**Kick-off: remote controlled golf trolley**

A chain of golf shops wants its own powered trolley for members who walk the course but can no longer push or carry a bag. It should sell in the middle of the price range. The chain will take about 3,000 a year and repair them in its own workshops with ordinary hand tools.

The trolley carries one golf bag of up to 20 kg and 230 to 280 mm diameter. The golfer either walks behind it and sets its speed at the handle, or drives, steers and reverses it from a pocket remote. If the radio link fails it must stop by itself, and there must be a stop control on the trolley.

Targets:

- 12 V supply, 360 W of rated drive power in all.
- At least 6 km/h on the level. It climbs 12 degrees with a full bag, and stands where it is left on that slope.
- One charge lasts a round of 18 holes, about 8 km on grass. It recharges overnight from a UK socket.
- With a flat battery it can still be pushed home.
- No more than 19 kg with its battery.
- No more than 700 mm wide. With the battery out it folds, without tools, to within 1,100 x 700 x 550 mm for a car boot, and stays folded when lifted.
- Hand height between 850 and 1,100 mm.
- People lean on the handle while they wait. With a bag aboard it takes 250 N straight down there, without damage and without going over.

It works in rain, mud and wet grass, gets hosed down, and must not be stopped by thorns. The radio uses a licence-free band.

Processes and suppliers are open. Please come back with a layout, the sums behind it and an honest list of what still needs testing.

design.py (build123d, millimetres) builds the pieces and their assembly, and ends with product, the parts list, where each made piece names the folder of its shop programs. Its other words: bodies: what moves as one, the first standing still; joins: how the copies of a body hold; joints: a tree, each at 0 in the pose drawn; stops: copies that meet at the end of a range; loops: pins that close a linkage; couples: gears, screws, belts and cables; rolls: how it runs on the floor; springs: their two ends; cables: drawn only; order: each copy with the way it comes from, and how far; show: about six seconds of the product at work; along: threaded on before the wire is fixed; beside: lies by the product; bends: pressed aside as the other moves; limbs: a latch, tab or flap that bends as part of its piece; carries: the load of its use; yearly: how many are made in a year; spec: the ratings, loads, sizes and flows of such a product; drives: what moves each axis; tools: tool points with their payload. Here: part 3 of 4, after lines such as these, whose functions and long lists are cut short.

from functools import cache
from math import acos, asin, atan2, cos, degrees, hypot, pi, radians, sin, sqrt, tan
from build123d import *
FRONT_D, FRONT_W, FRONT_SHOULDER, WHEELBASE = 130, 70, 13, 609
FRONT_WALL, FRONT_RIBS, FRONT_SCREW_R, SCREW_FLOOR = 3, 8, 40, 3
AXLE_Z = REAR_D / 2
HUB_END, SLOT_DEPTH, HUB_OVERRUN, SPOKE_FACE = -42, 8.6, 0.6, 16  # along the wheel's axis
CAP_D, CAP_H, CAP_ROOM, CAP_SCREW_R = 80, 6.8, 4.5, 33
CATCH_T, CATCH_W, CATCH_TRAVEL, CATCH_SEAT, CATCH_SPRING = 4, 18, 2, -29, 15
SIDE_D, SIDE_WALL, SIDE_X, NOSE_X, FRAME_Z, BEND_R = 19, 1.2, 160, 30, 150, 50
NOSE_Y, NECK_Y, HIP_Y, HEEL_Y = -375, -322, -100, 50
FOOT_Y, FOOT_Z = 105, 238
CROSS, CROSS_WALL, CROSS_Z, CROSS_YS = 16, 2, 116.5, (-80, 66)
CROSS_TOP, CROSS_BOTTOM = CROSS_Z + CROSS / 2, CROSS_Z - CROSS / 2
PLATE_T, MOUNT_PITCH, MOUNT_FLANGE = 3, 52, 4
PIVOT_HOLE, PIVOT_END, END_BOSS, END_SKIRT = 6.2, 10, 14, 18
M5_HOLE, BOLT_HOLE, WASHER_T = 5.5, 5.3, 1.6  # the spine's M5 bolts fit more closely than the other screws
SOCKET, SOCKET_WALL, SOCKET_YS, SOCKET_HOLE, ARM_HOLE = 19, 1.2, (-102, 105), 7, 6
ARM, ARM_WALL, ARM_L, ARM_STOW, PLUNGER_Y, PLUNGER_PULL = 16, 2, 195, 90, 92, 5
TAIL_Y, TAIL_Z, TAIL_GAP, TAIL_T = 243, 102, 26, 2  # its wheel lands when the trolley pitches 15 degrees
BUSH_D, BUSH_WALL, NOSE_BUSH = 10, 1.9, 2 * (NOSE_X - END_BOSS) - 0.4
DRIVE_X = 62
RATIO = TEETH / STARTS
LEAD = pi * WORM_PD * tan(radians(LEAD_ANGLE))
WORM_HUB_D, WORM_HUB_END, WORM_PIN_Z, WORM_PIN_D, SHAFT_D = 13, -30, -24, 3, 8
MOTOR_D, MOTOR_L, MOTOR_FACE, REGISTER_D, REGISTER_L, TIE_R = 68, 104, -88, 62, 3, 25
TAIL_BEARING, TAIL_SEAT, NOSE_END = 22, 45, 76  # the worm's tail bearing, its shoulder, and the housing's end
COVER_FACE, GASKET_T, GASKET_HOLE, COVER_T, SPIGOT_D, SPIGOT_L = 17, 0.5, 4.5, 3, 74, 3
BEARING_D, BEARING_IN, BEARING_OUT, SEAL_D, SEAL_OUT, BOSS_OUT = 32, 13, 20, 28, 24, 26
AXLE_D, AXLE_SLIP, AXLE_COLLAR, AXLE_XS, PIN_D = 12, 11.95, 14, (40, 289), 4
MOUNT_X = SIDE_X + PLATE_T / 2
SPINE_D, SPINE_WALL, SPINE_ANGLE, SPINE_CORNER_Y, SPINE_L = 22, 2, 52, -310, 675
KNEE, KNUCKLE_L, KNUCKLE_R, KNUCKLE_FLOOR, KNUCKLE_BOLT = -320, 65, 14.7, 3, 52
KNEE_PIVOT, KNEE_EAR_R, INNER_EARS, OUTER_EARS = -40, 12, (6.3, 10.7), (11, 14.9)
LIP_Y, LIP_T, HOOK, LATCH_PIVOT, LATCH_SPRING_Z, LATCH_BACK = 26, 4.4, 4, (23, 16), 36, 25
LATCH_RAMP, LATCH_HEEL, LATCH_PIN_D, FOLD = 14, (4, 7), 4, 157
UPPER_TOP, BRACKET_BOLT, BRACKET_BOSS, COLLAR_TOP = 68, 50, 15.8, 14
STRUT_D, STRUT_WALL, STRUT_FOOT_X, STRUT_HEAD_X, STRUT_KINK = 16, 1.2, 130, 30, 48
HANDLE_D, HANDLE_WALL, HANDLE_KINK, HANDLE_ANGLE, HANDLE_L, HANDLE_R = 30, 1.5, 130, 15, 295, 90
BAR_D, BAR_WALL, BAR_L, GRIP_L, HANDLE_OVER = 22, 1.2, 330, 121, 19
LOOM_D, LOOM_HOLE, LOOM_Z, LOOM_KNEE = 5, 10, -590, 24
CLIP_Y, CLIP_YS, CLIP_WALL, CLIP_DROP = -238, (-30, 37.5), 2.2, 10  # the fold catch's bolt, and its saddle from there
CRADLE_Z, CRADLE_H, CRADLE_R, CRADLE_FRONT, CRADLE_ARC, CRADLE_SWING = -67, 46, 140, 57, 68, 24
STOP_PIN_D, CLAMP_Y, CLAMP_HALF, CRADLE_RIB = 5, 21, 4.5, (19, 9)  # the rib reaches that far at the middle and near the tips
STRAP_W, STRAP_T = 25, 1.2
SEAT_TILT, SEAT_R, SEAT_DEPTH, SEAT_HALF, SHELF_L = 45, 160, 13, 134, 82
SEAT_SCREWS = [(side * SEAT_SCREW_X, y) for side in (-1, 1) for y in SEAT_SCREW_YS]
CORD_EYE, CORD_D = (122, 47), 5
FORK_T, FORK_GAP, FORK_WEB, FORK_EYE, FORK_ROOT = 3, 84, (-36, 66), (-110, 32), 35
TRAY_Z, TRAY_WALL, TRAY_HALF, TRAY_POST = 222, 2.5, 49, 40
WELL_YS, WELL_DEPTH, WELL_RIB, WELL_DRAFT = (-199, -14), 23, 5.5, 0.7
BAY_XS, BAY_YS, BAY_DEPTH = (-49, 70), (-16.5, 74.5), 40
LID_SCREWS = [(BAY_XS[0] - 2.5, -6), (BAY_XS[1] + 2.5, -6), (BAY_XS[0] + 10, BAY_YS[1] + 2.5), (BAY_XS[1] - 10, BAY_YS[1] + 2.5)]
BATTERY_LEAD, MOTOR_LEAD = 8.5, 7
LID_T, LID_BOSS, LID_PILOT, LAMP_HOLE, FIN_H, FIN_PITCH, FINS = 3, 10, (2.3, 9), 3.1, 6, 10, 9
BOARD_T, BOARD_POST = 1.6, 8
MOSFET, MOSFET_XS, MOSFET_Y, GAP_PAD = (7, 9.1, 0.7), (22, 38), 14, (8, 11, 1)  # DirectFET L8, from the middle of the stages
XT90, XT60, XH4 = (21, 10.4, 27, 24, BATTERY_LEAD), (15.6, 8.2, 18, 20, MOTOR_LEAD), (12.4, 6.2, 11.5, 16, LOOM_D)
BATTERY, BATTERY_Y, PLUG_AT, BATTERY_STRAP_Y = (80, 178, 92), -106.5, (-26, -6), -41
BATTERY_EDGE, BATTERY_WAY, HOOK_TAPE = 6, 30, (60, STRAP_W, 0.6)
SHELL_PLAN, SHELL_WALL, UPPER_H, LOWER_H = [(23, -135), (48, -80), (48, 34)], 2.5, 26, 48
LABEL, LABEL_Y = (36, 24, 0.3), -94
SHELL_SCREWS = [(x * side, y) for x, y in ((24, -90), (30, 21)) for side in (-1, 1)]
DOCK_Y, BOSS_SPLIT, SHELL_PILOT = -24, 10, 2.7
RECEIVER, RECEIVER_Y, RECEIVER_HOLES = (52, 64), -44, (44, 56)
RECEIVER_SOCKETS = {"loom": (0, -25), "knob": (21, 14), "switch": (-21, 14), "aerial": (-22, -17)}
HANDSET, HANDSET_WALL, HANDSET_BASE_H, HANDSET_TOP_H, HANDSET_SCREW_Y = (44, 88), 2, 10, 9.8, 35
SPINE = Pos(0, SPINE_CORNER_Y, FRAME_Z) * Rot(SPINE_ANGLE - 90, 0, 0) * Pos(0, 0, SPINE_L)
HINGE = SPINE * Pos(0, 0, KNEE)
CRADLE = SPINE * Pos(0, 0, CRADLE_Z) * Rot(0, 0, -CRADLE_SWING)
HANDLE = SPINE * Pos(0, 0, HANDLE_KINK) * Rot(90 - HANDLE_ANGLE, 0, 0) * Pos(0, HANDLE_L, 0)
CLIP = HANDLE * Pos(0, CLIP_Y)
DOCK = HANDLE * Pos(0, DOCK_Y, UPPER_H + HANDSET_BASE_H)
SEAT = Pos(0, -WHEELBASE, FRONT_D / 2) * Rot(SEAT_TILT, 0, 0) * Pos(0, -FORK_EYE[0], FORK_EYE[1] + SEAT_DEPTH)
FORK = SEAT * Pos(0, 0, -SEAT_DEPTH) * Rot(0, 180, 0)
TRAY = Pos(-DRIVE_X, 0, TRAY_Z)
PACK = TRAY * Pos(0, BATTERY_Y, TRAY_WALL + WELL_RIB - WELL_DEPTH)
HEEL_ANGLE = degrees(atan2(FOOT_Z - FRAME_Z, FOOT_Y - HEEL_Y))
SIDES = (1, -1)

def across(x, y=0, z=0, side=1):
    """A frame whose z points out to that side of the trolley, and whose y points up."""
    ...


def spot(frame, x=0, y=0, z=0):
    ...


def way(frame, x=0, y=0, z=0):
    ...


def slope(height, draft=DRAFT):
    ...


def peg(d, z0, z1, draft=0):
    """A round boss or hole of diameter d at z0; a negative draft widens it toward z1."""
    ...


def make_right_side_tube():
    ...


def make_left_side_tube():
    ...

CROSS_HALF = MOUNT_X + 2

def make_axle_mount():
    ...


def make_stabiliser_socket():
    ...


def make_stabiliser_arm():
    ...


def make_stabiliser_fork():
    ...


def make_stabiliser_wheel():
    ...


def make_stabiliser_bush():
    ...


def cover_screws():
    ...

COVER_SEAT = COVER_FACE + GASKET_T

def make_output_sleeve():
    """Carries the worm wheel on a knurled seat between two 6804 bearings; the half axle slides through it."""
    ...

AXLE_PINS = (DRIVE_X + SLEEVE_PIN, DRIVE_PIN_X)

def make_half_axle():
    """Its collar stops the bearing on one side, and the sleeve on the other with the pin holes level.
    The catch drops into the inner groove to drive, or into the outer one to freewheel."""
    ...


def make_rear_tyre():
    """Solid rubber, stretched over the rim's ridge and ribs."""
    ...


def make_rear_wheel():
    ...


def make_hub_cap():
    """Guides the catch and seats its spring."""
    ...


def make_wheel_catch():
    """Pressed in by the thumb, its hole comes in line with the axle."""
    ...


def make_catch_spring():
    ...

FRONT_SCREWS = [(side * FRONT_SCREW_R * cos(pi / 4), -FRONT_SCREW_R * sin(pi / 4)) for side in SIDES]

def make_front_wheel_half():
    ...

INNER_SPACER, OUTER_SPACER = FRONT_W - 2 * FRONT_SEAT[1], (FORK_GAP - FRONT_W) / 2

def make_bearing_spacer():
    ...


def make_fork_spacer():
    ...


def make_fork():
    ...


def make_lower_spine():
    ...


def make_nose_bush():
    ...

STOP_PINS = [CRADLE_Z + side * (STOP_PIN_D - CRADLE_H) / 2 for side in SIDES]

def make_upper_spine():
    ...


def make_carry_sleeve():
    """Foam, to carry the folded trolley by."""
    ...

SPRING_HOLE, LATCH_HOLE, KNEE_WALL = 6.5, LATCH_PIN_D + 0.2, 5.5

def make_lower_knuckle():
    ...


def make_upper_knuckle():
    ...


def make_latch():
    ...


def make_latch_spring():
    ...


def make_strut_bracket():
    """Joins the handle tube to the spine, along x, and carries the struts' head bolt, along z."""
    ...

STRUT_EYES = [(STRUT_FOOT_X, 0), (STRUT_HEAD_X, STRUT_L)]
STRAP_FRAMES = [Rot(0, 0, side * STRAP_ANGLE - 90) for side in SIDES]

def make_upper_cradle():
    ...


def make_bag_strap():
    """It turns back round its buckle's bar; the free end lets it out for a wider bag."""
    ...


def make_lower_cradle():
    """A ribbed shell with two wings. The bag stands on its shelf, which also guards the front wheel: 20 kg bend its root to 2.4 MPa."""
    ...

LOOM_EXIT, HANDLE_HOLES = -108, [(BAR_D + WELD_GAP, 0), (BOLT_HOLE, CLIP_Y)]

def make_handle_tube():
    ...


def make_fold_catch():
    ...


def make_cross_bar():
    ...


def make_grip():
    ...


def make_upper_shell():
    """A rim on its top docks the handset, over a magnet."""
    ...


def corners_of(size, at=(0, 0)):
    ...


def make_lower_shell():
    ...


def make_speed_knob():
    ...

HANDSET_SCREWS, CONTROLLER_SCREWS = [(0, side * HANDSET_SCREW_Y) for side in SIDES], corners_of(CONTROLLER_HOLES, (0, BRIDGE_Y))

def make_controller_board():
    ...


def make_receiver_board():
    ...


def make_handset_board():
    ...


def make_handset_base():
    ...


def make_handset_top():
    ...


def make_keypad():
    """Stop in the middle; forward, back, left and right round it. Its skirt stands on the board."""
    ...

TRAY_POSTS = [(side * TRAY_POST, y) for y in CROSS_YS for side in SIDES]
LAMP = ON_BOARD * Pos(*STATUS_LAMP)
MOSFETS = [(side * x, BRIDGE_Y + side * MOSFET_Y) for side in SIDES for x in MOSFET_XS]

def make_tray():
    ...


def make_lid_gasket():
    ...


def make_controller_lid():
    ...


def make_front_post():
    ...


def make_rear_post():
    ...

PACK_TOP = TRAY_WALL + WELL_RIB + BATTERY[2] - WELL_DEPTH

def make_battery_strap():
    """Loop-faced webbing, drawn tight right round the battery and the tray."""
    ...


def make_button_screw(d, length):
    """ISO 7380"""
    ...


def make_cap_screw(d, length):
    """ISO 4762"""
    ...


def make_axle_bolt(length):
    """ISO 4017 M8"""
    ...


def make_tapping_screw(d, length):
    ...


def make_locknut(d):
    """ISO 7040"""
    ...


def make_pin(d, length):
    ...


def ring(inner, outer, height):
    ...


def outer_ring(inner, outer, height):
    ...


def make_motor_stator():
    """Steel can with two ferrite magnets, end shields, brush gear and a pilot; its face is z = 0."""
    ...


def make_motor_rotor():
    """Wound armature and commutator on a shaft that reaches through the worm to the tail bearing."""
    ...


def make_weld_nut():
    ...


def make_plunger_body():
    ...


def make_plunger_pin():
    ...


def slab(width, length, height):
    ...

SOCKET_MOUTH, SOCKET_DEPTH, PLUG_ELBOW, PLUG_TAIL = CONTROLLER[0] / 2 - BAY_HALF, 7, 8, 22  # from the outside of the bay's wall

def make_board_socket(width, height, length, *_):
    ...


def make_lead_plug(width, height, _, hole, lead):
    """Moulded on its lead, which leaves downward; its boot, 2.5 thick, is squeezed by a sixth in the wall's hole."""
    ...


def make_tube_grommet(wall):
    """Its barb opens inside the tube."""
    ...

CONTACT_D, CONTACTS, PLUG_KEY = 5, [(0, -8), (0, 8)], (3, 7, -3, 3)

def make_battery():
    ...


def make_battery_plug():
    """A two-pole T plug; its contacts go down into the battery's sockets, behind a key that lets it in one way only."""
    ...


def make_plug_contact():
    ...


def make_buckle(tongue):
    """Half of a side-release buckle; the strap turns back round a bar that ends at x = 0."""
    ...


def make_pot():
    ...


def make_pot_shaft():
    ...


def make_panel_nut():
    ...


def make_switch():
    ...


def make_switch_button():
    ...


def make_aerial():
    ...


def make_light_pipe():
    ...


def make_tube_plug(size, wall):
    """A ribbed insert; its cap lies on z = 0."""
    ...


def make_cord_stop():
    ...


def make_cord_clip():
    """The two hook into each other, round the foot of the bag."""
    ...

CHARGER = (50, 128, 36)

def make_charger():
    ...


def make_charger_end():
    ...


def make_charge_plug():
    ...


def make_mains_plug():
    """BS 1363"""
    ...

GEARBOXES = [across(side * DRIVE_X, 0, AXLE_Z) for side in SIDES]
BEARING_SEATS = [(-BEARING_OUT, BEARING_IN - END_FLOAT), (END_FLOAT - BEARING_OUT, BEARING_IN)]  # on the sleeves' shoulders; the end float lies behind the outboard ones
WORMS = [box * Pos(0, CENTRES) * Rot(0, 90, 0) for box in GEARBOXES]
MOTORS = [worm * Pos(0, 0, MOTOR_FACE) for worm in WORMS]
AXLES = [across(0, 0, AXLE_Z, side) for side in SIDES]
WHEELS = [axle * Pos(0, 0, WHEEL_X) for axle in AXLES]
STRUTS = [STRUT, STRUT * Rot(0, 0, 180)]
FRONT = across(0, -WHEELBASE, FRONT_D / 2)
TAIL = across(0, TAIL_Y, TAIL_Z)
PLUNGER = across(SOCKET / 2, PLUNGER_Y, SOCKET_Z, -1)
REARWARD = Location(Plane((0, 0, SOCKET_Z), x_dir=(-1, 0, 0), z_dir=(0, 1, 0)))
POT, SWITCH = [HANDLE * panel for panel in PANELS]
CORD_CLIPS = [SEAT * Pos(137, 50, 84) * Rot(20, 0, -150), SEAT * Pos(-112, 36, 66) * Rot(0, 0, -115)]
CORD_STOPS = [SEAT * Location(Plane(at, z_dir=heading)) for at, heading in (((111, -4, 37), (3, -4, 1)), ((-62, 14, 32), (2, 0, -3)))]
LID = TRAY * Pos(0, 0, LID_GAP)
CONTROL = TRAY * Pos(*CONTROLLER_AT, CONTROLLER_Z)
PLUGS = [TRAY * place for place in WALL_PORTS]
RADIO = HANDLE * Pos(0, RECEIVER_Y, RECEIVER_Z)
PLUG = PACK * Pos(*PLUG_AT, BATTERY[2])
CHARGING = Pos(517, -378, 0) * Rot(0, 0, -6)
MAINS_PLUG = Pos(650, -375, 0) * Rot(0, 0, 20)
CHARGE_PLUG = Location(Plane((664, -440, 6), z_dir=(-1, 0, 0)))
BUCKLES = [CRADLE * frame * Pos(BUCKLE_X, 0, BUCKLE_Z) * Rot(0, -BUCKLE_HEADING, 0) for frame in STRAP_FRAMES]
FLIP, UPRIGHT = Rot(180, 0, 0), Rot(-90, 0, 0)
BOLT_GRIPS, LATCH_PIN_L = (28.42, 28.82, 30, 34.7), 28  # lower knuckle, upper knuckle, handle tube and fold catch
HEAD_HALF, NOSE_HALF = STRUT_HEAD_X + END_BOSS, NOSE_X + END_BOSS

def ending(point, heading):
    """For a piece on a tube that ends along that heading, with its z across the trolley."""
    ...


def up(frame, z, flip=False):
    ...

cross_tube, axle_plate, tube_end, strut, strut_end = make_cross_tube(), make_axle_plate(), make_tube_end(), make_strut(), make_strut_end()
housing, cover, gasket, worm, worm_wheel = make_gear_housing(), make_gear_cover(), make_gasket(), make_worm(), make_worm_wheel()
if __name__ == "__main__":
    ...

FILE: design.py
    sleeve, half_axle, mount, stator, rotor = make_output_sleeve(), make_half_axle(), make_axle_mount(), make_motor_stator(), make_motor_rotor()
    rear_wheel, rear_tyre, hub_cap, catch = make_rear_wheel(), make_rear_tyre(), make_hub_cap(), make_wheel_catch()
    inner_608, outer_608, inner_6001, outer_6001 = ring(8, 12.5, 7), outer_ring(13, 22, 7), ring(12, 17.1, 8), outer_ring(17.6, 28, 8)
    inner_6804, outer_6804, seal = ring(20, 23.8, 7), outer_ring(24.3, 32, 7), ring(20, 28, 4)
    nut_5, nut_6, short_screw, pivot_bolt = make_locknut(5), make_locknut(6), make_button_screw(5, 16), make_cap_screw(6, 100)
    foot_bolt, foot_screw, cover_screw, tie_screw = make_button_screw(6, 70), make_button_screw(5, 25), make_cap_screw(4, 12), make_cap_screw(5, 120)
    board_screw, lid_screw, cap_screw, shell_screw = make_tapping_screw(2.9, 9.5), make_tapping_screw(2.9, 13), make_tapping_screw(2.9, 16), make_tapping_screw(3.5, 13)
    handset_screw, front_bolt, rear_bolt, spine_bolt = make_tapping_screw(2.2, 8), make_cap_screw(5, 100), make_cap_screw(5, 90), make_button_screw(5, 40)
    front_post, rear_post, fork_spacer, grip, bag_strap = make_front_post(), make_rear_post(), make_fork_spacer(), make_grip(), make_bag_strap()
    worm_pin, sleeve_pin, drive_pin = make_pin(WORM_PIN_D, 12), make_pin(PIN_D, 18), make_pin(PIN_D, 32)
    catch_spring, washer, charger_end, magnet = make_catch_spring(), ring(6.4, 12, WASHER_T), make_charger_end(), peg(10, 0, 3)
    tube_grommet, knee_grommet, front_half, cord_stop = make_tube_grommet(SPINE_WALL), make_tube_grommet(KNEE_WALL), make_front_wheel_half(), make_cord_stop()
    motor_socket, motor_plug, mosfet, gap_pad = make_board_socket(*XT60), make_lead_plug(*XT60), slab(*MOSFET), slab(*GAP_PAD)
    stop_pin, panel_nut, cord_clip = make_pin(STOP_PIN_D, 30), make_panel_nut(), make_cord_clip()
    cross_plug, contact, small_washer = make_tube_plug(CROSS, CROSS_WALL), make_plug_contact(), ring(5.3, 10, 1)
    heel = (0, cos(radians(HEEL_ANGLE)), sin(radians(HEEL_ANGLE)))
    mount_holes = [axle * Pos(side * MOUNT_PITCH / 2) for axle in AXLES for side in SIDES]
    foot_holes = [Pos(side * DRIVE_X, y, CROSS_BOTTOM) * FLIP for side in SIDES for y in CROSS_YS]
    gear_bearings = [up(box, z) for box, seats in zip(GEARBOXES, BEARING_SEATS) for z in seats]
    front_bearings = [up(FRONT, z) for z in (INNER_SPACER / 2, -FRONT_W / 2)]
    assembly = Compound(children=[
        *[across(0, y, CROSS_Z) * cross_tube for y in CROSS_YS],  # Cross tube
        *[across(side * SIDE_X - PLATE_T / 2, 0, AXLE_Z) * axle_plate for side in SIDES],  # Axle plate
        Pos() * make_right_side_tube(),  # Right side tube-1
        Pos() * make_left_side_tube(),  # Left side tube-1
        *[ending((side * NOSE_X, NOSE_Y, FRAME_Z), (0, -1, 0)) * tube_end for side in SIDES],  # Tube end
        *[ending((side * SIDE_X, FOOT_Y, FOOT_Z), heel) * tube_end for side in SIDES],  # Tube end
        REARWARD * make_stabiliser_socket(),  # Stabiliser socket-1
        *[across(CROSS_HALF, y, CROSS_Z, side) * cross_plug for y in CROSS_YS for side in SIDES],  # Cross tube plug
        up(REARWARD, SOCKET_YS[0], True) * make_tube_plug(SOCKET, SOCKET_WALL),  # Socket plug-1
        PLUNGER * make_weld_nut(),  # Weld nut-1
        PLUNGER * make_plunger_body(),  # Plunger body-1
        PLUNGER * make_plunger_pin(),  # Plunger pin-1
        REARWARD * make_stabiliser_arm(),  # Stabiliser arm-1
        up(REARWARD, ARM_L) * make_stabiliser_fork(),  # Stabiliser fork-1
        up(TAIL, -TAIL_GAP / 2) * make_stabiliser_bush(),  # Stabiliser bush-1
        TAIL * make_stabiliser_wheel(),  # Stabiliser wheel-1
        up(TAIL, TAIL_GAP / 2 + TAIL_T) * make_button_screw(6, 40),  # Stabiliser bolt-1
        up(TAIL, -TAIL_GAP / 2 - TAIL_T, True) * nut_6,  # Tail nut-1
        *[box * housing for box in GEARBOXES],  # Gear housing
        *[up(box, COVER_FACE) * gasket for box in GEARBOXES],  # Gasket
        *[box * cover for box in GEARBOXES],  # Gear cover
        *[box * Pos(x, y, COVER_SEAT + COVER_T) * cover_screw for box in GEARBOXES for x, y in cover_screws()],  # Cover screw
        *[up(box, z) * seal for box in GEARBOXES for z in (-SEAL_OUT, BEARING_OUT)],  # Shaft seal
        *[place * outer_6804 for place in gear_bearings],  # Gear bearing outer
        *[place * inner_6804 for place in gear_bearings],  # Gear bearing inner
        *[up(axle, DRIVE_X) * sleeve for axle in AXLES],  # Output sleeve
        *[up(axle, DRIVE_X) * Rot(0, 0, -90) * worm_wheel for axle in AXLES],  # Worm wheel
        *[place * stator for place in MOTORS],  # Motor stator
        *[place * rotor for place in MOTORS],  # Motor rotor
        *[place * worm for place in WORMS],  # Worm
        *[place * Pos(0, -6, WORM_PIN_Z) * UPRIGHT * worm_pin for place in WORMS],  # Worm pin
        *[up(place, TAIL_SEAT - 7) * outer_608 for place in WORMS],  # Worm bearing outer
        *[up(place, TAIL_SEAT - 7) * inner_608 for place in WORMS],  # Worm bearing inner
        *[place * Pos(side * TIE_R, 0, -MOTOR_L) * FLIP * tie_screw for place in MOTORS for side in SIDES],  # Tie screw
        *[hole * small_washer for hole in foot_holes],  # Gearbox washer
        *[up(hole, 1) * foot_screw for hole in foot_holes],  # Gearbox screw
        *[up(axle, MOUNT_X) * mount for axle in AXLES],  # Axle mount
        *[up(axle, MOUNT_X) * outer_6001 for axle in AXLES],  # Axle bearing outer
        *[up(axle, MOUNT_X) * inner_6001 for axle in AXLES],  # Axle bearing inner
        *[up(hole, MOUNT_X + MOUNT_FLANGE) * short_screw for hole in mount_holes],  # Mount screw
        *[up(hole, MOUNT_X - PLATE_T, True) * small_washer for hole in mount_holes],  # Mount washer
        *[up(hole, MOUNT_X - PLATE_T - 1, True) * nut_5 for hole in mount_holes],  # Mount nut
        *[axle * half_axle for axle in AXLES],  # Half axle
        *[axle * Pos(0, -9, AXLE_PINS[0]) * UPRIGHT * sleeve_pin for axle in AXLES],  # Gearbox pin
        *[axle * Pos(0, -16, AXLE_PINS[1]) * UPRIGHT * drive_pin for axle in AXLES],  # Drive pin
        *[place * rear_wheel for place in WHEELS],  # Rear wheel
        *[place * rear_tyre for place in WHEELS],  # Rear tyre
        *[up(place, SPOKE_FACE + 0.2) * catch for place in WHEELS],  # Wheel catch
        *[place * Pos(CATCH_SEAT, 0, SPOKE_FACE + CAP_ROOM / 2) * Rot(0, 90, 0) * catch_spring for place in WHEELS],  # Catch spring
        *[up(place, SPOKE_FACE) * hub_cap for place in WHEELS],  # Hub cap
        *[place * Pos(0, side * CAP_SCREW_R, SPOKE_FACE + CAP_H) * cap_screw for place in WHEELS for side in SIDES],  # Hub cap screw
        *[Pos(x - DRIVE_X, y, CROSS_TOP) * front_post for x, y in TRAY_POSTS[:2]],  # Front post
        *[Pos(x - DRIVE_X, y, CROSS_TOP) * rear_post for x, y in TRAY_POSTS[2:]],  # Rear post
        TRAY * make_tray(),  # Tray-1
        *[TRAY * Pos(x, y, TRAY_WALL - WELL_DEPTH) * front_bolt for x, y in TRAY_POSTS[:2]],  # Front tray bolt
        *[TRAY * Pos(x, y, TRAY_WALL - BAY_DEPTH) * rear_bolt for x, y in TRAY_POSTS[2:]],  # Rear tray bolt
        *[Pos(x - DRIVE_X, y, CROSS_BOTTOM) * FLIP * nut_5 for x, y in TRAY_POSTS],  # Tray nut
        CONTROL * make_controller_board(),  # Controller board-1
        *[CONTROL * Pos(x, y) * FLIP * board_screw for x, y in CONTROLLER_SCREWS],  # Board screw
        *[CONTROL * Pos(x, y, BOARD_T) * mosfet for x, y in MOSFETS],  # MOSFET
        *[CONTROL * Pos(x, y, BOARD_T + MOSFET[2]) * gap_pad for x, y in MOSFETS],  # Gap pad
        PLUGS[0] * make_board_socket(*XT90),  # Supply socket-1
        PLUGS[0] * make_lead_plug(*XT90),  # Supply plug-1
        *[place * motor_socket for place in PLUGS[1:3]],  # Motor socket
        *[place * motor_plug for place in PLUGS[1:3]],  # Motor plug
        PLUGS[3] * make_board_socket(*XH4),  # Loom socket-1
        PLUGS[3] * make_lead_plug(*XH4),  # Loom plug-1
        TRAY * make_lid_gasket(),  # Lid gasket-1
        LID * make_controller_lid(),  # Controller lid-1
        LID * LAMP * make_light_pipe(),  # Light pipe-1
        *[LID * Pos(x, y, LID_T) * lid_screw for x, y in LID_SCREWS],  # Lid screw
        PACK * make_battery(),  # Battery-1
        TRAY * Pos(0, BATTERY_Y + BATTERY_STRAP_Y) * make_battery_strap(),  # Battery strap-1
        TRAY * Pos(0, BATTERY_Y + BATTERY_STRAP_Y, PACK_TOP + STRAP_T) * slab(*HOOK_TAPE),  # Hook tape-1
        PLUG * make_battery_plug(),  # Battery plug-1
        *[PLUG * Pos(x, y, -12) * contact for x, y in CONTACTS],  # Plug contact
        Pos() * make_lower_spine(),  # Lower spine-1
        across(-NOSE_BUSH / 2, NOSE_Y, FRAME_Z) * make_nose_bush(),  # Nose bush-1
        *[across(NOSE_HALF, NOSE_Y, FRAME_Z, side) * washer for side in SIDES],  # Pivot washer
        across(NOSE_HALF + WASHER_T, NOSE_Y, FRAME_Z) * pivot_bolt,  # Pivot bolt-1
        across(NOSE_HALF + WASHER_T, NOSE_Y, FRAME_Z, -1) * nut_6,  # Pivot nut-1
        SPINE * Pos(0, SPINE_D / 2, LOOM_Z) * UPRIGHT * tube_grommet,  # Tube grommet-1
        HANDLE * Pos(0, LOOM_EXIT, -HANDLE_D / 2) * FLIP * tube_grommet,  # Tube grommet-2
        *[HINGE * Pos(0, slope(LOOM_KNEE - 6) - KNUCKLE_R, z) * Rot(90, 0, 0) * knee_grommet for z in (-LOOM_KNEE, LOOM_KNEE)],  # Knee grommet
        FORK * make_fork(),  # Fork-1
        SEAT * make_lower_cradle(),  # Lower cradle-1
        *[place * cord_clip for place in CORD_CLIPS],  # Cord clip
        *[place * cord_stop for place in CORD_STOPS],  # Cord stop
        *[SEAT * Pos(x, y, 3 - SEAT_DEPTH) * short_screw for x, y in SEAT_SCREWS],  # Cradle screw
        *[SEAT * Pos(x, y, -SEAT_DEPTH - FORK_T) * FLIP * nut_5 for x, y in SEAT_SCREWS],  # Cradle nut
        *[place * front_half for place in (FRONT, FRONT * FLIP)],  # Front wheel half
        *[place * Pos(x, y, SCREW_FLOOR) * shell_screw for place in (FRONT, FRONT * FLIP) for x, y in FRONT_SCREWS],  # Front wheel screw
        *[place * outer_608 for place in front_bearings],  # Front bearing outer
        *[place * inner_608 for place in front_bearings],  # Front bearing inner
        up(FRONT, -INNER_SPACER / 2) * make_bearing_spacer(),  # Bearing spacer-1
        *[up(FRONT, z) * fork_spacer for z in (FRONT_W / 2, -FORK_GAP / 2)],  # Fork spacer
        up(FRONT, FORK_GAP / 2 + FORK_T) * make_axle_bolt(100),  # Front axle bolt-1
        up(FRONT, -FORK_GAP / 2 - FORK_T, True) * make_locknut(8),  # Front axle nut-1
        HINGE * make_lower_knuckle(),  # Lower knuckle-1
        HINGE * across(BOLT_GRIPS[0] / 2, 0, -KNUCKLE_BOLT, -1) * spine_bolt,  # Spine bolt-1
        HINGE * across(BOLT_GRIPS[0] / 2, 0, -KNUCKLE_BOLT) * nut_5,  # Spine nut-1
        HINGE * across(OUTER_EARS[1], KNEE_PIVOT, 0, -1) * make_button_screw(6, 40),  # Hinge bolt-1
        HINGE * across(OUTER_EARS[1], KNEE_PIVOT) * nut_6,  # Hinge nut-1
        HINGE * make_upper_knuckle(),  # Upper knuckle-1
        HINGE * across(BOLT_GRIPS[1] / 2, 0, KNUCKLE_BOLT, -1) * spine_bolt,  # Spine bolt-2
        HINGE * across(BOLT_GRIPS[1] / 2, 0, KNUCKLE_BOLT) * nut_5,  # Spine nut-2
        HINGE * across(0) * make_latch(),  # Latch-1
        HINGE * across(-LATCH_PIN_L / 2, *LATCH_PIVOT) * make_pin(LATCH_PIN_D, LATCH_PIN_L),  # Latch pin-1
        HINGE * Pos(0, SPINE_D / 2, LATCH_SPRING_Z) * UPRIGHT * make_latch_spring(),  # Latch spring-1
        SPINE * make_upper_spine(),  # Upper spine-1
        up(HINGE, KNUCKLE_L) * make_carry_sleeve(),  # Carry sleeve-1
        *[SPINE * across(-15, 0, z) * stop_pin for z in STOP_PINS],  # Stop pin
        CRADLE * make_upper_cradle(),  # Upper cradle-1
        CRADLE * across(CLAMP_HALF, CLAMP_Y) * short_screw,  # Clamp screw-1
        CRADLE * across(CLAMP_HALF, CLAMP_Y, 0, -1) * nut_5,  # Clamp nut-1
        *[CRADLE * frame * bag_strap for frame in STRAP_FRAMES],  # Bag strap
        BUCKLES[0] * make_buckle(False),  # Buckle socket-1
        BUCKLES[1] * make_buckle(True),  # Buckle tongue-1

        SPINE * ending((0, 0, 0), (0, 0, 1)) * make_strut_bracket(),  # Strut bracket-1
        SPINE * across(BOLT_GRIPS[2] / 2, 0, BRACKET_BOLT, -1) * spine_bolt,  # Spine bolt-3
        SPINE * across(BOLT_GRIPS[2] / 2, 0, BRACKET_BOLT) * nut_5,  # Spine nut-3
        *[SPINE * across(HEAD_HALF, side=side) * washer for side in SIDES],  # Pivot washer
        SPINE * across(HEAD_HALF + WASHER_T) * pivot_bolt,  # Pivot bolt-2
        SPINE * across(HEAD_HALF + WASHER_T, side=-1) * nut_6,  # Pivot nut-2
        *[place * strut for place in STRUTS],  # Strut
        *[place * ending((x, 0, z), (0, 0, 1 if z else -1)) * strut_end for place in STRUTS for x, z in STRUT_EYES],  # Strut end
        *[across(x, FOOT_Y, FOOT_Z, side) * washer for side in SIDES for x in (SIDE_X + END_BOSS, STRUT_FOOT_X - END_BOSS - WASHER_T)],  # Pivot washer
        *[across(SIDE_X + END_BOSS + WASHER_T, FOOT_Y, FOOT_Z, side) * foot_bolt for side in SIDES],  # Foot bolt
        *[across(SIDE_X - END_BOSS - 1.7, FOOT_Y, FOOT_Z, side) * washer for side in SIDES],  # Foot washer
        *[across(STRUT_FOOT_X - END_BOSS - WASHER_T, FOOT_Y, FOOT_Z, side) * FLIP * nut_6 for side in SIDES],  # Foot nut
        SPINE * make_handle_tube(),  # Handle tube-1
        CLIP * make_fold_catch(),  # Fold catch-1
        CLIP * across(BOLT_GRIPS[3] / 2, side=-1) * make_button_screw(5, 45),  # Catch bolt-1
        CLIP * across(BOLT_GRIPS[3] / 2) * nut_5,  # Catch nut-1
        HANDLE * across(-BAR_L / 2) * make_cross_bar(),  # Cross bar-1
        *[HANDLE * across(BAR_L / 2 + 4 - GRIP_L, side=side) * grip for side in SIDES],  # Grip
        HANDLE * make_lower_shell(),  # Lower shell-1
        HANDLE * make_upper_shell(),  # Upper shell-1
        *[HANDLE * Pos(x, y, BOSS_SPLIT - 3) * FLIP * shell_screw for x, y in SHELL_SCREWS],  # Shell screw
        RADIO * make_receiver_board(),  # Receiver board-1
        *[RADIO * Pos(x, y, BOARD_T) * board_screw for x, y in corners_of(RECEIVER_HOLES)],  # Board screw
        RADIO * Pos(*RECEIVER_SOCKETS["aerial"], BOARD_T) * make_aerial(),  # Aerial-1
        POT * make_pot(),  # Potentiometer-1
        POT * make_pot_shaft(),  # Potentiometer shaft-1
        *[up(place, SHELL_WALL) * panel_nut for place in (POT, SWITCH)],  # Panel nut
        up(POT, 3.9) * make_speed_knob(),  # Speed knob-1
        SWITCH * make_switch(),  # Stop switch-1
        SWITCH * make_switch_button(),  # Stop button-1
        HANDLE * Pos(0, DOCK_Y, UPPER_H - 3) * magnet,  # Magnet-1
        HANDLE * Pos(0, LABEL_Y, UPPER_H) * slab(*LABEL),  # Warning label-1
        DOCK * make_handset_base(),  # Handset base-1
        up(DOCK, -HANDSET_BASE_H) * small_washer,  # Dock washer-1
        DOCK * make_handset_board(),  # Handset board-1
        up(DOCK, BOARD_T) * make_keypad(),  # Keypad-1
        DOCK * make_handset_top(),  # Handset top-1
        *[DOCK * Pos(x, y, -2) * FLIP * handset_screw for x, y in HANDSET_SCREWS],  # Handset screw
        CHARGING * make_charger(),  # Charger-1
        *[CHARGING * Pos(0, side * CHARGER[1] / 2, CHARGER[2] / 2) * Rot(-90 * side, 0, 0) * charger_end for side in SIDES],  # Charger end
        MAINS_PLUG * make_mains_plug(),  # Mains plug-1
        CHARGE_PLUG * make_charge_plug(),  # Charge plug-1
    ])


def copies(name, *numbers):
    return [f"{name}-{k}" for k in numbers or (1,)]


def made(material, finish, *names, **more):
    return {name: {"folder": name.lower().replace(" ", "_"), "material": material, "finish": finish, **more} for name in names}


def bought(what, *names, **more):
    return {name: {"bought": what, **more} for name in names}


def thread(male, d, pitch, z0, z1):
    return [{"male": male, "d": d, "pitch": pitch, "from": [0, 0, z0], "to": [0, 0, z1]}]


def put(names, heading=None, travel=30, **more):
    step = {"put": [name if name[0] == "@" or name[-1].isdigit() else f"{name}-1" for name in ([names] if isinstance(names, str) else names)], **more}
    return {**step, "from": list(heading), "travel": travel} if heading else step


def group(name, *steps):
    return {"group": name, "steps": list(steps)}


def hinge(name, on, moves, at, axis=(1, 0, 0), **more):
    return {"name": name, "type": "hinge", "on": on, "moves": moves, "at": list(at), "axis": list(axis), **more}


def slide(name, on, moves, at, axis, span, **more):
    return {**hinge(name, on, moves, at, axis, **more), "type": "slide", "range": list(span)}


def back(heading):
    return tuple(-v for v in heading)


RIGHT, LEFT, REAR, AHEAD, ABOVE, BELOW = (1, 0, 0), (-1, 0, 0), (0, 1, 0), (0, -1, 0), (0, 0, 1), (0, 0, -1)
UP_SPINE, BEHIND_SPINE, OVER_HANDLE, OVER_SEAT = way(SPINE, z=1), way(SPINE, y=1), way(HANDLE, z=1), way(SEAT, z=1)
BATTERY_OUT = way(Rot(0, -BATTERY_WAY, 0), z=1)
HANDS = [(1, "right", RIGHT), (2, "left", LEFT)]
BLACK, COAT = "#161616 plastic", "#141414 paint"
MOTOR = "brushed DC motor for worm drives 12 V 180 W 3330 rpm, 68 mm, with a long 8 mm shaft in ball bearings for 500 N of end thrust"
MOTOR_RPM, WHEEL_TORQUE, WHEEL_PEAK = 3330, 7.5, 14  # N m at 16 A, and at the controller's limit of 30 A


def cable(d, finish, *legs):
    """Each leg is a body with its points, in a frame; the cable runs smoothly through them all."""
    points = [(body, Vector(spot(frame, *point))) for body, frame, *some in legs for point in some]
    through = []
    for k, (body, point) in enumerate(points):
        heading = (point - points[max(k - 1, 0)][1]).normalized() if k else Vector()
        if k < len(points) - 1:
            heading += (points[k + 1][1] - point).normalized()
        through.append([body, list(point), list(heading.normalized())])
    return {"d": d, "finish": finish, "through": through}


def into_plug(k):
    """Up from below, into the tail of a plug on the controller's bay."""
    return "chassis", PLUGS[k], (0, -PLUG_TAIL - 4, PLUG_ELBOW), (0, 4 - PLUG_TAIL, PLUG_ELBOW)


def on_header(socket, pin):
    x, y = RECEIVER_SOCKETS[socket]
    return "upper frame", RADIO, (x, y + pin, 12), (x, y + pin, BOARD_T)


def knee_run(side):
    """From the loop round the hinge bolt, through a knuckle's grommet and on behind its own bolt."""
    return [(0, y, side * z) for y, z in ((-27, LOOM_KNEE), (-17, LOOM_KNEE), (-9, LOOM_KNEE), (1.5, LOOM_KNEE + 5), (5.8, KNUCKLE_BOLT - 11), (LOOM_SIDE, KNUCKLE_BOLT), (LOOM_SIDE, KNUCKLE_BOLT + 25))]


def bag_cord(k, side, *slack):
    """From its clip through the wing's eye; its slack hangs behind the wing, and ends in a stop."""
    x, y = side * CORD_EYE[0], CORD_EYE[1]
    return cable(CORD_D, "#141414 fabric", ("lower frame", CORD_CLIPS[k], (0, 14, 0), (0, 1, 0), (0, -5, -1)), ("lower frame", SEAT, (x + 1, y + 0.5 * side, 68), (x, y, 56), (x, y, 42), *slack),
                 ("lower frame", CORD_STOPS[k], (0, 0, -1), (0, 0, 9)))


def coil(centre, radius, start, turns, z):
    return [(centre[0] + (radius - 0.7 * k) * cos(radians(start + 45 * k)), centre[1] + (radius - 0.7 * k) * sin(radians(start + 45 * k)), z + 0.7 * k) for k in range(round(8 * turns))]


WORLD, MOTOR_TAIL, LOOM_SIDE = Pos(), MOTOR_FACE - MOTOR_L, 6.2
CABLES = [
    cable(BATTERY_LEAD, "#b4b4b0 rubber", ("plug", PLUG, (-44, 6, 9), (-60, 12, 7)),
          ("chassis", WORLD, (-180, -88, 288), (-194, -112, 262), (-178, -138, 232), (-150, -130, 202), (-142, -80, 180), (-138, -20, 156), (-130, 24, 150), (-121, 49, 160)), into_plug(0)),
    cable(MOTOR_LEAD, "black rubber", ("chassis", WORLD, (-DRIVE_X, MOTOR_TAIL, 142), (-DRIVE_X - 2, MOTOR_TAIL - 16, 137), (-80, -222, 118), (-106, -196, 110), (-120, -140, 120),
                              (-122, -80, 140), (-121, -20, 151), (-119, 8, 162)), into_plug(1)),
    cable(MOTOR_LEAD, "black rubber", ("chassis", WORLD, (DRIVE_X, MOTOR_TAIL, 142), (DRIVE_X - 2, MOTOR_TAIL - 16, 137), (44, -222, 118), (22, -196, 112), (19, -140, 122),
                              (19, -80, 142), (18, -20, 152), (16, 8, 162)), into_plug(2)),
    cable(LOOM_D, "black rubber", ("upper frame", RADIO, (*RECEIVER_SOCKETS["loom"], 4), (0, -RECEIVER[1] / 2 - 6, 4)),
          ("upper frame", HANDLE, (0, LOOM_EXIT + 16, -33.5), (0, LOOM_EXIT + 4.7, -28.8), (0, LOOM_EXIT, -17.5), (0, LOOM_EXIT, -12), (0, LOOM_EXIT - 4.7, -0.7), (0, LOOM_EXIT - 18, 5),
           (0, -160, 7), (0, CLIP_Y, 7), (0, 25 - HANDLE_L, 6)),
          ("upper frame", SPINE, (0, -1, HANDLE_KINK - 1), (0, -5, HANDLE_KINK - 28), *[(0, -LOOM_SIDE, z) for z in (72, 50, 0, -50, -90, -130)]),
          ("upper frame", HINGE, *knee_run(1)[::-1]), ("lower frame", HINGE, (0, KNEE_PIVOT - 11, 0), *knee_run(-1)),
          ("lower frame", SPINE, (0, -LOOM_SIDE, LOOM_Z + 60), (0, -LOOM_SIDE, LOOM_Z + 16), (0, -1.6, LOOM_Z + 4.7), (0, 9.5, LOOM_Z), (0, 15, LOOM_Z), (0, 40, LOOM_Z + 4)),
          ("chassis", WORLD, (0, -208, 150), (0, -186, 108), (0, -146, 106), (0, -112, 136), (0, -80, 146), (2, -30, 146), (8, 22, 148), (14, 49, 162)), into_plug(3)),
    *[cable(1.3, f"{colour} rubber", ("upper frame", POT, (0, 2.5 * k, -9), (2, 2.5 * k, -14), (14, 1 + 2 * k, -21)), on_header("knob", 2 * k)) for k, colour in ((-1, "black"), (0, "white"), (1, "red"))],
    *[cable(1.5, "red rubber", ("upper frame", SWITCH, (0, 2 * k, -12), (-2, 2 * k, -17), (-14, 1 + 1.5 * k, -22)), on_header("switch", k)) for k in SIDES],
    bag_cord(0, 1, (114, 50, 24), (96, 46, 6), (88, 22, 12), (102, 6, 32)),
    bag_cord(1, -1, (-117, 47, 24), (-106, 30, 12), (-94, 14, 24), (-78, 13, 42)),
    cable(6, "black rubber", ("chassis", CHARGING, (0, -96, 18), (0, -112, 12)), ("chassis", WORLD, (530, -515, 3), (575, -505, 3), *coil((645, -390), 92, 270, 2.5, 3), (610, -335, 14)),
          ("chassis", MAINS_PLUG, (0, 25, 10))),
    cable(4, "black rubber", ("chassis", CHARGING, (0, 96, 18), (0, 112, 12)), ("chassis", WORLD, (555, -258, 4), (566, -300, 16), *coil((640, -410), 78, 180, 2.25, 21), (682, -432, 12)), ("chassis", CHARGE_PLUG, (0, 0, 0))),
]


def drive_steps(k, hand, out):
    near, far = 2 * k - 1, 2 * k
    return [
        # Each bearing is pressed to its shoulder by its inner ring, with the sleeve's other end on the anvil. Housing and cover then slide over the outer rings.
        group(f"{hand} gear", put(copies("Output sleeve", k)), put(copies("Worm wheel", k), out, 50),
              *[put(copies("Gear bearing outer", j) + copies("Gear bearing inner", j), end) for j, end in ((near, LEFT), (far, RIGHT))]),
        group(f"{hand} cover", put(copies("Gear cover", k)), put(copies("Shaft seal", far), LEFT)),
        group(f"{hand} motor", put(copies("Motor stator", k) + copies("Motor rotor", k)), put(copies("Worm", k), REAR, 90), put(copies("Worm pin", k), ABOVE, 20)),
        group(f"{hand} drive", put(copies("Gear housing", k)), put(copies("Shaft seal", near), RIGHT, 65),
              put(copies("Worm bearing outer", k) + copies("Worm bearing inner", k), AHEAD, 140),
              put(f"@{hand} gear", RIGHT, 80), put(copies("Gasket", k), RIGHT, 40), put(f"@{hand} cover", RIGHT, 40),
              put(copies("Cover screw", *range(5 * k - 4, 5 * k + 1)), RIGHT, 20),
              put(f"@{hand} motor", AHEAD, 140, lead=LEAD, at=spot(WORMS[k - 1])), put(copies("Tie screw", near, far), AHEAD, 135)),
        group(f"{hand} mount", put(copies("Axle mount", k)), put(copies("Axle bearing outer", k) + copies("Axle bearing inner", k), back(out), 15),
              put(copies("Half axle", k), back(out), 135), put(copies("Drive pin", k), ABOVE, 35)),
        # The drive pin lies in line with the gearbox pin's hole, and so shows how that stands. The axle lines up its three bearings before any screw is tight.
        put(f"@{hand} drive", ABOVE, 150), put(f"@{hand} mount", out, 130), put(copies("Gearbox pin", k), ABOVE, 35),
        put(copies("Gearbox washer", near, far), BELOW, 12), put(copies("Gearbox screw", near, far), BELOW),
        put(copies("Mount screw", near, far), out), put(copies("Mount washer", near, far), back(out), 12), put(copies("Mount nut", near, far), back(out), 12)]


def pivot_steps(k):
    return [put(copies("Pivot washer", 2 * k - 1), RIGHT, 10), put(copies("Pivot bolt", k), RIGHT, 105), put(copies("Pivot washer", 2 * k), LEFT, 20), put(copies("Pivot nut", k), LEFT, 20)]


def panel_steps(k, place, *unit):
    return [put(unit, path=[[22 * v for v in way(place, z=-1)], [40 * v for v in OVER_HANDLE]]), put(copies("Panel nut", k), way(place, z=1), 25)]


def wheel_steps(k, hand, out):
    return [
        group(f"{hand} wheel", put(copies("Rear wheel", k)), put(copies("Rear tyre", k), out, 85)), put(f"@{hand} wheel", out, 90),
        put(copies("Wheel catch", k), path=[[0, -out[0] * 1.9, 0], [out[0] * 30, 0, 0]]), put(copies("Catch spring", k), out),
        put(copies("Hub cap", k), out), put(copies("Hub cap screw", 2 * k - 1, 2 * k), out, 20)]


product = {
    "name": "Remote controlled golf trolley",
    "yearly": 3000,
    "pieces": {
        **made("mild steel S235", COAT, "Right side tube", "Left side tube", "Stabiliser fork", "Strut",
               "Fork", "Nose bush", "Handle tube", "Cross bar"),
        **made("structural steel S355", COAT, "Cross tube", "Axle plate", "Lower spine", "Upper spine", "Stabiliser socket", "Stabiliser arm"),
        **made("mild steel S235", "zinc steel", "Stabiliser bush", "Bearing spacer", "Fork spacer"),
        **made("aluminium 6063-T6", "black anodised aluminium", "Front post", "Rear post"),
        **made("steel C45", "zinc steel", "Half axle"),
        **made("steel C45", "blackened steel", "Output sleeve"),
        **made("case-hardening steel 16MnCr5", "steel", "Worm"),
        **made("phosphor bronze", "bronze", "Worm wheel"),
        **made("aluminium A380", "#222222 paint", "Gear housing", "Gear cover", "Controller lid"),
        **made("card", "grey card", "Gasket"),
        **made("PA6-GF30", BLACK, "Tube end", "Strut end", "Axle mount", "Lower knuckle", "Upper knuckle", "Latch", "Strut bracket"),
        **made("PP-GF30", BLACK, "Rear wheel", "Upper cradle"),
        **made("PP", "#262626 plastic", "Front wheel half"),
        **made("PP", BLACK, "Hub cap", "Lower cradle", "Stabiliser wheel"),
        **made("acetal (POM)", "#3a3a3a plastic", "Wheel catch"),
        **made("acetal (POM)", BLACK, "Fold catch"),
        **made("ASA", BLACK, "Upper shell", "Lower shell", "Tray"),
        **made("ASA", "#3a3a3a plastic", "Speed knob", "Handset base", "Handset top"),
        **made("rubber NR", "#303030 rubber", "Rear tyre"),
        **made("rubber EPDM", "black rubber", "Grip"),
        **made("foam", "#181818 foam", "Carry sleeve", "Lid gasket"),
        **made("silicone", "light grey rubber", "Keypad"),
        **made("fabric", "#141414 fabric", "Bag strap", "Battery strap"),
        **made("stainless steel 304", "stainless steel", "Catch spring", "Latch spring"),
        **made("FR4", "green", "Controller board", "Receiver board", "Handset board"),
        **bought(MOTOR, "Motor stator", finish="#181818 paint", material="steel", grams=950),
        **bought(MOTOR, "Motor rotor", finish="steel", material="steel", grams=600),
        **bought("BEARING 608", "Worm bearing outer", "Worm bearing inner", "Front bearing outer", "Front bearing inner"),
        **bought("BEARING 6001", "Axle bearing outer", "Axle bearing inner"),
        **bought("BEARING 6804", "Gear bearing outer", "Gear bearing inner"),
        **bought("radial shaft seal 20x28x4 NBR", "Shaft seal", finish="black rubber", material="rubber NBR", grams=3),
        # Screws in the gearboxes have a thread-locking patch; the gears run in grease, and the motor's face is closed with jointing compound.
        **bought("ISO4762 M4x12", "Cover screw"), **bought("ISO4762 M5x120", "Tie screw"), **bought("ISO4017 M8x100", "Front axle bolt"),
        **bought("ISO7380 M5x16", "Mount screw", "Cradle screw", "Clamp screw"), **bought("ISO7380 M5x25", "Gearbox screw"),
        **bought("ISO4762 M5x100", "Front tray bolt"), **bought("ISO4762 M5x90", "Rear tray bolt"),
        **bought("ISO7380 M6x40", "Stabiliser bolt", "Hinge bolt"), **bought("ISO7380 M6x70", "Foot bolt"), **bought("ISO4762 M6x100", "Pivot bolt"),
        **bought("ISO7040 M5", "Mount nut", "Tray nut", "Cradle nut", "Clamp nut", "Spine nut", "Catch nut"), **bought("ISO7040 M6", "Tail nut", "Pivot nut", "Hinge nut", "Foot nut"),
        **bought("ISO7040 M8", "Front axle nut"), **bought("NYLON M6", "Foot washer"), **bought("ISO7089 M6", "Pivot washer"),
        **bought("TAPPING 2.9x9.5", "Board screw"), **bought("TAPPING 2.9x13", "Lid screw"), **bought("TAPPING 2.9x16", "Hub cap screw"),
        **bought("TAPPING 3.5x13", "Shell screw", "Front wheel screw"), **bought("TAPPING 2.2x8", "Handset screw"),
        **bought("ISO7380 M5x40", "Spine bolt"), **bought("ISO7380 M5x45", "Catch bolt"), **bought("MAGNET 10x3", "Magnet"),
        **bought("self-adhesive printed label: don't lean on the handle without a bag", "Warning label", finish="#e0b818 plastic", material="PC", grams=0.3),
        **bought("coiled spring pin ISO 8748 4x28", "Latch pin", finish="steel", material="stainless spring steel 301", grams=2.3),
        **bought("coiled spring pin ISO 8748 3x12", "Worm pin", finish="steel", material="spring steel", grams=0.5),
        **bought("coiled spring pin ISO 8748 4x18", "Gearbox pin", finish="steel", material="stainless spring steel 301", grams=1.6),
        **bought("coiled spring pin ISO 8748 4x32", "Drive pin", finish="steel", material="stainless spring steel 301", grams=2.6),
        **bought("coiled spring pin ISO 8748 5x30", "Stop pin", finish="steel", material="stainless spring steel 301", grams=3.8),
        **bought("weld nut DIN 929 M10x1", "Weld nut", finish=COAT, material="mild steel S235", grams=10, threads=thread(False, 10, 1, 0, 8)),
        **bought("index plunger M10x1 with a sprung 5 mm pin and a pull knob", "Plunger body", finish="stainless steel", material="stainless steel 303", grams=13, threads=thread(True, 10, 1, 0, 8)),
        **bought("index plunger M10x1 with a sprung 5 mm pin and a pull knob", "Plunger pin", finish=BLACK, material="stainless steel 303", grams=10),
        **bought("MOSFET IRF7739L1, 40 V, 1 milliohm, DirectFET L8", "MOSFET", finish="steel", material="copper", grams=0.3),
        **bought("self-adhesive insulating thermal gap pad 8 x 11 x 1.2, 3 W/mK", "Gap pad", finish="light grey rubber", material="silicone", grams=0.3),
        **bought("board socket XT90PW-M, 90 A for a minute", "Supply socket", finish="#e0b818 plastic", material="PA6", grams=10),
        **bought("board socket XT60PW-M, 30 A", "Motor socket", finish="#e0b818 plastic", material="PA6", grams=4),
        **bought("board socket JST S4B-XH-A, 3 A", "Loom socket", finish="#e8e8e0 plastic", material="PA6", grams=0.7),
        **{f"{use} plug": {"bought": f"angled plug {kind} in a sealing boot", "finish": "black rubber", "material": "TPE", "grams": grams}
           for use, kind, grams in (("Supply", "XT90-F", 18), ("Motor", "XT60-F", 10), ("Loom", "JST XHP-4", 5))},
        **bought("push-in cable grommet, 10 mm hole, 2 mm wall", "Tube grommet", finish="black rubber", material="rubber EPDM", grams=0.5),
        **bought("push-in cable grommet, 10 mm hole, 5.5 mm wall", "Knee grommet", finish="black rubber", material="rubber EPDM", grams=0.6),
        **bought("LiFePO4 golf battery 12.8 V 16 Ah, 60 A, with protection board, thermistor, charging socket and carry bag", "Battery", finish="#151515 fabric", material="ABS", grams=2100),
        **bought("sew-on hook tape 25 x 60", "Hook tape", finish="#141414 fabric", material="fabric", grams=0.7),
        **bought("keyed two-pole battery plug 12 V 75 A", "Battery plug", finish="#dcdcdc plastic", material="PC", grams=45),
        **bought("keyed two-pole battery plug 12 V 75 A", "Plug contact", finish="brass", material="brass C360", grams=4),
        **bought("helical wire aerial 433 MHz", "Aerial", finish="copper", material="copper", grams=1),
        **bought("light pipe 3 x 11", "Light pipe", finish="clear", material="PC", grams=0.3),
        **bought("ribbed insert for 16 mm square tube", "Cross tube plug", finish=BLACK, material="LDPE", grams=1),
        **bought("ribbed insert for 19 mm square tube", "Socket plug", finish=BLACK, material="LDPE", grams=2),
        **bought("side-release buckle for 25 mm webbing, adjustable on both sides, socket", "Buckle socket", finish=BLACK, material="acetal (POM)", grams=6),
        **bought("side-release buckle for 25 mm webbing, adjustable on both sides, tongue", "Buckle tongue", finish=BLACK, material="acetal (POM)", grams=6),
        **bought("sealed potentiometer IP67, 10k, 270 degrees, 6 mm shaft", "Potentiometer", finish="steel", material="steel", grams=9, threads=thread(True, 10, 0.75, 0, 9)),
        **bought("sealed potentiometer IP67, 10k, 270 degrees, 6 mm shaft", "Potentiometer shaft", finish="steel", material="steel", grams=3),
        **bought("ISO4035 M10x0.75", "Panel nut"),
        **bought("sealed latching push switch IP67, 12 V 3 A, M10 bush", "Stop switch", finish=BLACK, material="PA6", grams=6, threads=thread(True, 10, 0.75, 0, 9)),
        **bought("sealed latching push switch IP67, 12 V 3 A, M10 bush", "Stop button", finish="#c0281e plastic", material="PA6", grams=1),
        **bought("crimp stop for 5 mm elastic cord", "Cord stop", finish=BLACK, material="aluminium", grams=1),
        **bought("hook for 5 mm elastic cord", "Cord clip", finish=BLACK, material="acetal (POM)", grams=5), **bought("ISO7089 M5", "Dock washer", "Mount washer", "Gearbox washer"),
        **bought("battery charger 14.6 V 4 A, double insulated", "Charger", finish="#d8d8dc aluminium", material="aluminium", grams=300),
        **bought("battery charger 14.6 V 4 A, double insulated", "Charger end", finish=BLACK, material="ABS V0", grams=20),
        **bought("moulded DC plug 5.5 x 2.1, 5 A", "Charge plug", finish=BLACK, material="PVC", grams=8),
        **bought("mains plug BS 1363, fused 3 A", "Mains plug", finish=BLACK, material="PVC", grams=50),
    },
    "bodies": {
        "chassis": copies("Cross tube", 1, 2),
        **{f"{hand} axle": [f"{name}-{k}" for name in ("Half axle", "Output sleeve", "Worm wheel", "Gearbox pin", "Drive pin", "Axle bearing inner")]
           + copies("Gear bearing inner", 2 * k - 1, 2 * k) for k, hand, _ in HANDS},
        **{f"{hand} wheel": [f"{name}-{k}" for name in ("Rear wheel", "Rear tyre", "Hub cap", "Catch spring")] + copies("Hub cap screw", 2 * k - 1, 2 * k) for k, hand, _ in HANDS},
        **{f"{hand} rotor": [f"{name}-{k}" for name in ("Motor rotor", "Worm", "Worm pin", "Worm bearing inner")] for k, hand, _ in HANDS},
        **{f"{hand} catch": copies("Wheel catch", k) for k, hand, _ in HANDS},
        **{f"{hand} strut": copies("Strut", k) + copies("Strut end", 2 * k - 1, 2 * k) for k, hand, _ in HANDS},
        "lower frame": [f"{name}-1" for name in ("Lower spine", "Nose bush", "Tube grommet", "Knee grommet", "Fork", "Lower cradle", "Bearing spacer", "Front axle bolt", "Front axle nut", "Lower knuckle", "Spine bolt", "Spine nut")]
        + copies("Cradle screw", 1, 2, 3, 4) + copies("Cradle nut", 1, 2, 3, 4) + copies("Fork spacer", 1, 2) + copies("Front bearing inner", 1, 2) + copies("Cord clip", 1, 2) + copies("Cord stop", 1, 2),
        "front wheel": copies("Front wheel half", 1, 2) + copies("Front wheel screw", 1, 2, 3, 4) + copies("Front bearing outer", 1, 2),
        "upper frame": [f"{name}-1" for name in ("Upper spine", "Upper knuckle", "Hinge bolt", "Hinge nut", "Latch pin", "Latch spring", "Carry sleeve", "Stop pin", "Strut bracket",
                                                 "Handle tube", "Cross bar", "Lower shell", "Upper shell", "Receiver board", "Aerial", "Potentiometer", "Panel nut", "Stop switch", "Magnet")]
        + copies("Spine bolt", 2, 3) + copies("Spine nut", 2, 3)
        + ["Warning label-1", "Fold catch-1", "Catch bolt-1", "Catch nut-1", "Pivot bolt-2", "Pivot nut-2", "Stop pin-2", "Panel nut-2", "Tube grommet-2", "Knee grommet-2"]
        + copies("Pivot washer", 3, 4) + copies("Grip", 1, 2) + copies("Shell screw", 1, 2, 3, 4) + copies("Board screw", 5, 6, 7, 8),
        "handset": ["Handset base-1", "Handset board-1", "Keypad-1", "Handset top-1", "Dock washer-1", *copies("Handset screw", 1, 2)],
        "latch": ["Latch-1"],
        "upper cradle": ["Upper cradle-1", "Clamp screw-1", "Clamp nut-1", "Bag strap-1", "Bag strap-2", "Buckle socket-1", "Buckle tongue-1"],
        "knob": ["Speed knob-1", "Potentiometer shaft-1"],
        "button": ["Stop button-1"],
        "stabiliser": ["Stabiliser arm-1", "Stabiliser fork-1", "Stabiliser bush-1", "Stabiliser bolt-1", "Tail nut-1"],
        "tail wheel": ["Stabiliser wheel-1"],
        "plunger": ["Plunger pin-1"],
        "battery": ["Battery-1"],
        "plug": ["Battery plug-1", *copies("Plug contact", 1, 2)],
        "battery strap": ["Battery strap-1", "Hook tape-1"],
    },
    "joins": [
        *[[f"Cross tube-{j}", name, "weld"] for j in (1, 2) for name in ("Axle plate-1", "Axle plate-2", "Stabiliser socket-1")],  # all welds: MIG
        ["Right side tube-1", "Axle plate-1", "weld"], ["Left side tube-1", "Axle plate-2", "weld"], ["Weld nut-1", "Stabiliser socket-1", "weld"],
        ["Stabiliser fork-1", "Stabiliser arm-1", "weld"], ["Fork-1", "Lower spine-1", "weld"], ["Nose bush-1", "Lower spine-1", "weld"], ["Cross bar-1", "Handle tube-1", "weld"],
        *[[f"Tube end-{j}", f"{hand.title()} side tube-1", "press"] for k, hand, _ in HANDS for j in (k, k + 2)],
        *[[f"Strut end-{j}", f"Strut-{k}", "press"] for k in (1, 2) for j in (2 * k - 1, 2 * k)],
        *[[f"{a}-{k}", f"{b}-{k}", "press"] for k in (1, 2) for a, b in (
            ("Worm wheel", "Output sleeve"), ("Worm pin", "Worm"), ("Gearbox pin", "Output sleeve"), ("Drive pin", "Half axle"), ("Rear tyre", "Rear wheel"),
            ("Worm bearing outer", "Gear housing"), ("Worm bearing inner", "Motor rotor"), ("Axle bearing outer", "Axle mount"), ("Axle bearing inner", "Half axle"))],
        *[[f"Shaft seal-{2 * k - j}", f"{seat}-{k}", "press"] for k in (1, 2) for j, seat in ((1, "Gear housing"), (0, "Gear cover"))],
        *[[f"Gear bearing inner-{2 * k - j}", f"Output sleeve-{k}", "press"] for k in (1, 2) for j in (0, 1)],
        *[[f"Front bearing outer-{k}", f"Front wheel half-{k}", "press"] for k in (1, 2)],
        *[[name, "Tray-1", "press"] for name in ("Supply plug-1", "Motor plug-1", "Motor plug-2", "Loom plug-1")],
        *[[name, "Controller board-1", "solder"] for name in ("Supply socket-1", "Motor socket-1", "Motor socket-2", "Loom socket-1", *copies("MOSFET", 1, 2, 3, 4))],
        ["Tube grommet-1", "Lower spine-1", "snap"], ["Tube grommet-2", "Handle tube-1", "snap"], ["Knee grommet-1", "Lower spine-1", "snap"], ["Knee grommet-2", "Upper spine-1", "snap"],
        ["Stop pin-1", "Upper spine-1", "press"], ["Stop pin-2", "Upper spine-1", "press"], ["Latch pin-1", "Upper knuckle-1", "press"], ["Carry sleeve-1", "Upper spine-1", "press"],
        ["Grip-1", "Cross bar-1", "press"], ["Grip-2", "Cross bar-1", "press"], ["Speed knob-1", "Potentiometer shaft-1", "press"],
        *[[name, "Controller lid-1", "glue"] for name in copies("Gap pad", 1, 2, 3, 4)], ["Magnet-1", "Upper shell-1", "glue"], ["Warning label-1", "Upper shell-1", "glue"], ["Dock washer-1", "Handset base-1", "glue"],
        ["Bag strap-1", "Upper cradle-1", "sew"], ["Bag strap-2", "Upper cradle-1", "sew"], ["Buckle socket-1", "Bag strap-1", "press"], ["Buckle tongue-1", "Bag strap-2", "press"],
        ["Hook tape-1", "Battery strap-1", "sew"],
        *[[f"Cross tube plug-{k}", f"Cross tube-{(k + 1) // 2}", "press"] for k in (1, 2, 3, 4)], ["Socket plug-1", "Stabiliser socket-1", "press"],
        ["Light pipe-1", "Controller lid-1", "glue"], ["Aerial-1", "Receiver board-1", "solder"],
    ],
    "joints": [
        *[hinge(f"{hand} wheel", "chassis", f"{hand} axle", spot(WHEELS[k - 1])) for k, hand, _ in HANDS],
        # With its catch pressed a wheel slides off; in the outer groove it is clear of the drive pin and freewheels.
        *[slide(f"{hand} hub", f"{hand} axle", f"{hand} wheel", spot(WHEELS[k - 1]), out, (0, 90), comes_out=True, lifted=True, after={f"{hand} catch": CATCH_TRAVEL},
                holds_by=[f"Wheel catch-{k}", f"Half axle-{k}"]) for k, hand, out in HANDS],
        *[hinge(f"{hand} motor", "chassis", f"{hand} rotor", spot(WORMS[k - 1]), REAR) for k, hand, _ in HANDS],
        *[slide(f"{hand} catch", f"{hand} wheel", f"{hand} catch", spot(WHEELS[k - 1], z=SPOKE_FACE), way(WHEELS[k - 1], -1), (0, CATCH_TRAVEL)) for k, hand, _ in HANDS],
        # The lower fold and the struts follow the centre fold, through 30 and 80 degrees. Their locknuts are set to turn without shake.
        hinge("lower fold", "chassis", "lower frame", (0, NOSE_Y, FRAME_Z)),
        hinge("front wheel", "lower frame", "front wheel", spot(FRONT)),
        hinge("centre fold", "lower frame", "upper frame", spot(HINGE, y=KNEE_PIVOT), range=[0, FOLD], lifted=True, holds_by=["Latch-1", "Lower knuckle-1"],
              after={"cradle swing": CRADLE_SWING, "latch": 13, "fold catch": 8}),
        *[hinge(f"{hand} strut", "chassis", f"{hand} strut", (out[0] * STRUT_FOOT_X, FOOT_Y, FOOT_Z)) for _, hand, out in HANDS],
        hinge("latch", "upper frame", "latch", spot(HINGE, 0, *LATCH_PIVOT), range=[0, 13.4]),
        hinge("cradle swing", "upper frame", "upper cradle", spot(CRADLE), UP_SPINE, range=[0, 2 * CRADLE_SWING], holds_by=["Upper cradle-1", "Upper spine-1"]),
        hinge("speed knob", "upper frame", "knob", spot(POT), way(POT, z=1), range=[0, 270], holds_by=["Potentiometer-1", "Potentiometer shaft-1"]),
        slide("stop button", "upper frame", "button", spot(SWITCH), way(SWITCH, z=-1), (0, 2), holds_by=["Stop switch-1", "Stop button-1"]),
        slide("plunger", "chassis", "plunger", spot(PLUNGER), LEFT, (0, PLUNGER_PULL), holds_by=["Plunger body-1", "Plunger pin-1"]),
        slide("stabiliser", "chassis", "stabiliser", spot(REARWARD, z=PLUNGER_Y), REAR, (-ARM_STOW, SOCKET_YS[1]), comes_out=True, after={"plunger": PLUNGER_PULL},
              holds_by=["Plunger pin-1", "Stabiliser arm-1"]),
        hinge("tail wheel", "stabiliser", "tail wheel", spot(TAIL)),
        slide("handset", "upper frame", "handset", spot(DOCK), OVER_HANDLE, (0, 60), loose=True, holds_by=["Magnet-1", "Dock washer-1"]),
        slide("plug", "battery", "plug", spot(PLUG), ABOVE, (0, 30), loose=True),
        slide("battery strap", "chassis", "battery strap", spot(PACK, y=BATTERY_STRAP_Y), AHEAD, (0, 240), loose=True),
        slide("battery", "chassis", "battery", spot(PACK), BATTERY_OUT, (0, 380), loose=True, after={"battery strap": 240, "plug": 30}),
    ],
    "loops": [{"between": [f"{hand} strut", "upper frame"], "at": spot(SPINE, out[0] * STRUT_HEAD_X), "axis": RIGHT} for _, hand, out in HANDS],
    "couples": [{"follows": f"{hand} motor", "drive": f"{hand} wheel", "ratio": RATIO, "between": [f"Worm-{k}", f"Worm wheel-{k}"]} for k, hand, _ in HANDS],
    "stops": [
        {"joint": "centre fold", "at": 0, "between": ["Upper knuckle-1", "Lower knuckle-1"]},
        {"joint": "centre fold", "at": FOLD, "between": ["Fold catch-1", "Lower cradle-1"]},
        {"joint": "latch", "at": 0, "between": ["Latch-1", "Upper knuckle-1"]},
        *[{"joint": "cradle swing", "at": at, "between": ["Upper cradle-1", "Stop pin-1"]} for at in (0, 2 * CRADLE_SWING)],
        {"joint": "stabiliser", "at": -ARM_STOW, "between": ["Stabiliser fork-1", "Stabiliser socket-1"]},
    ],
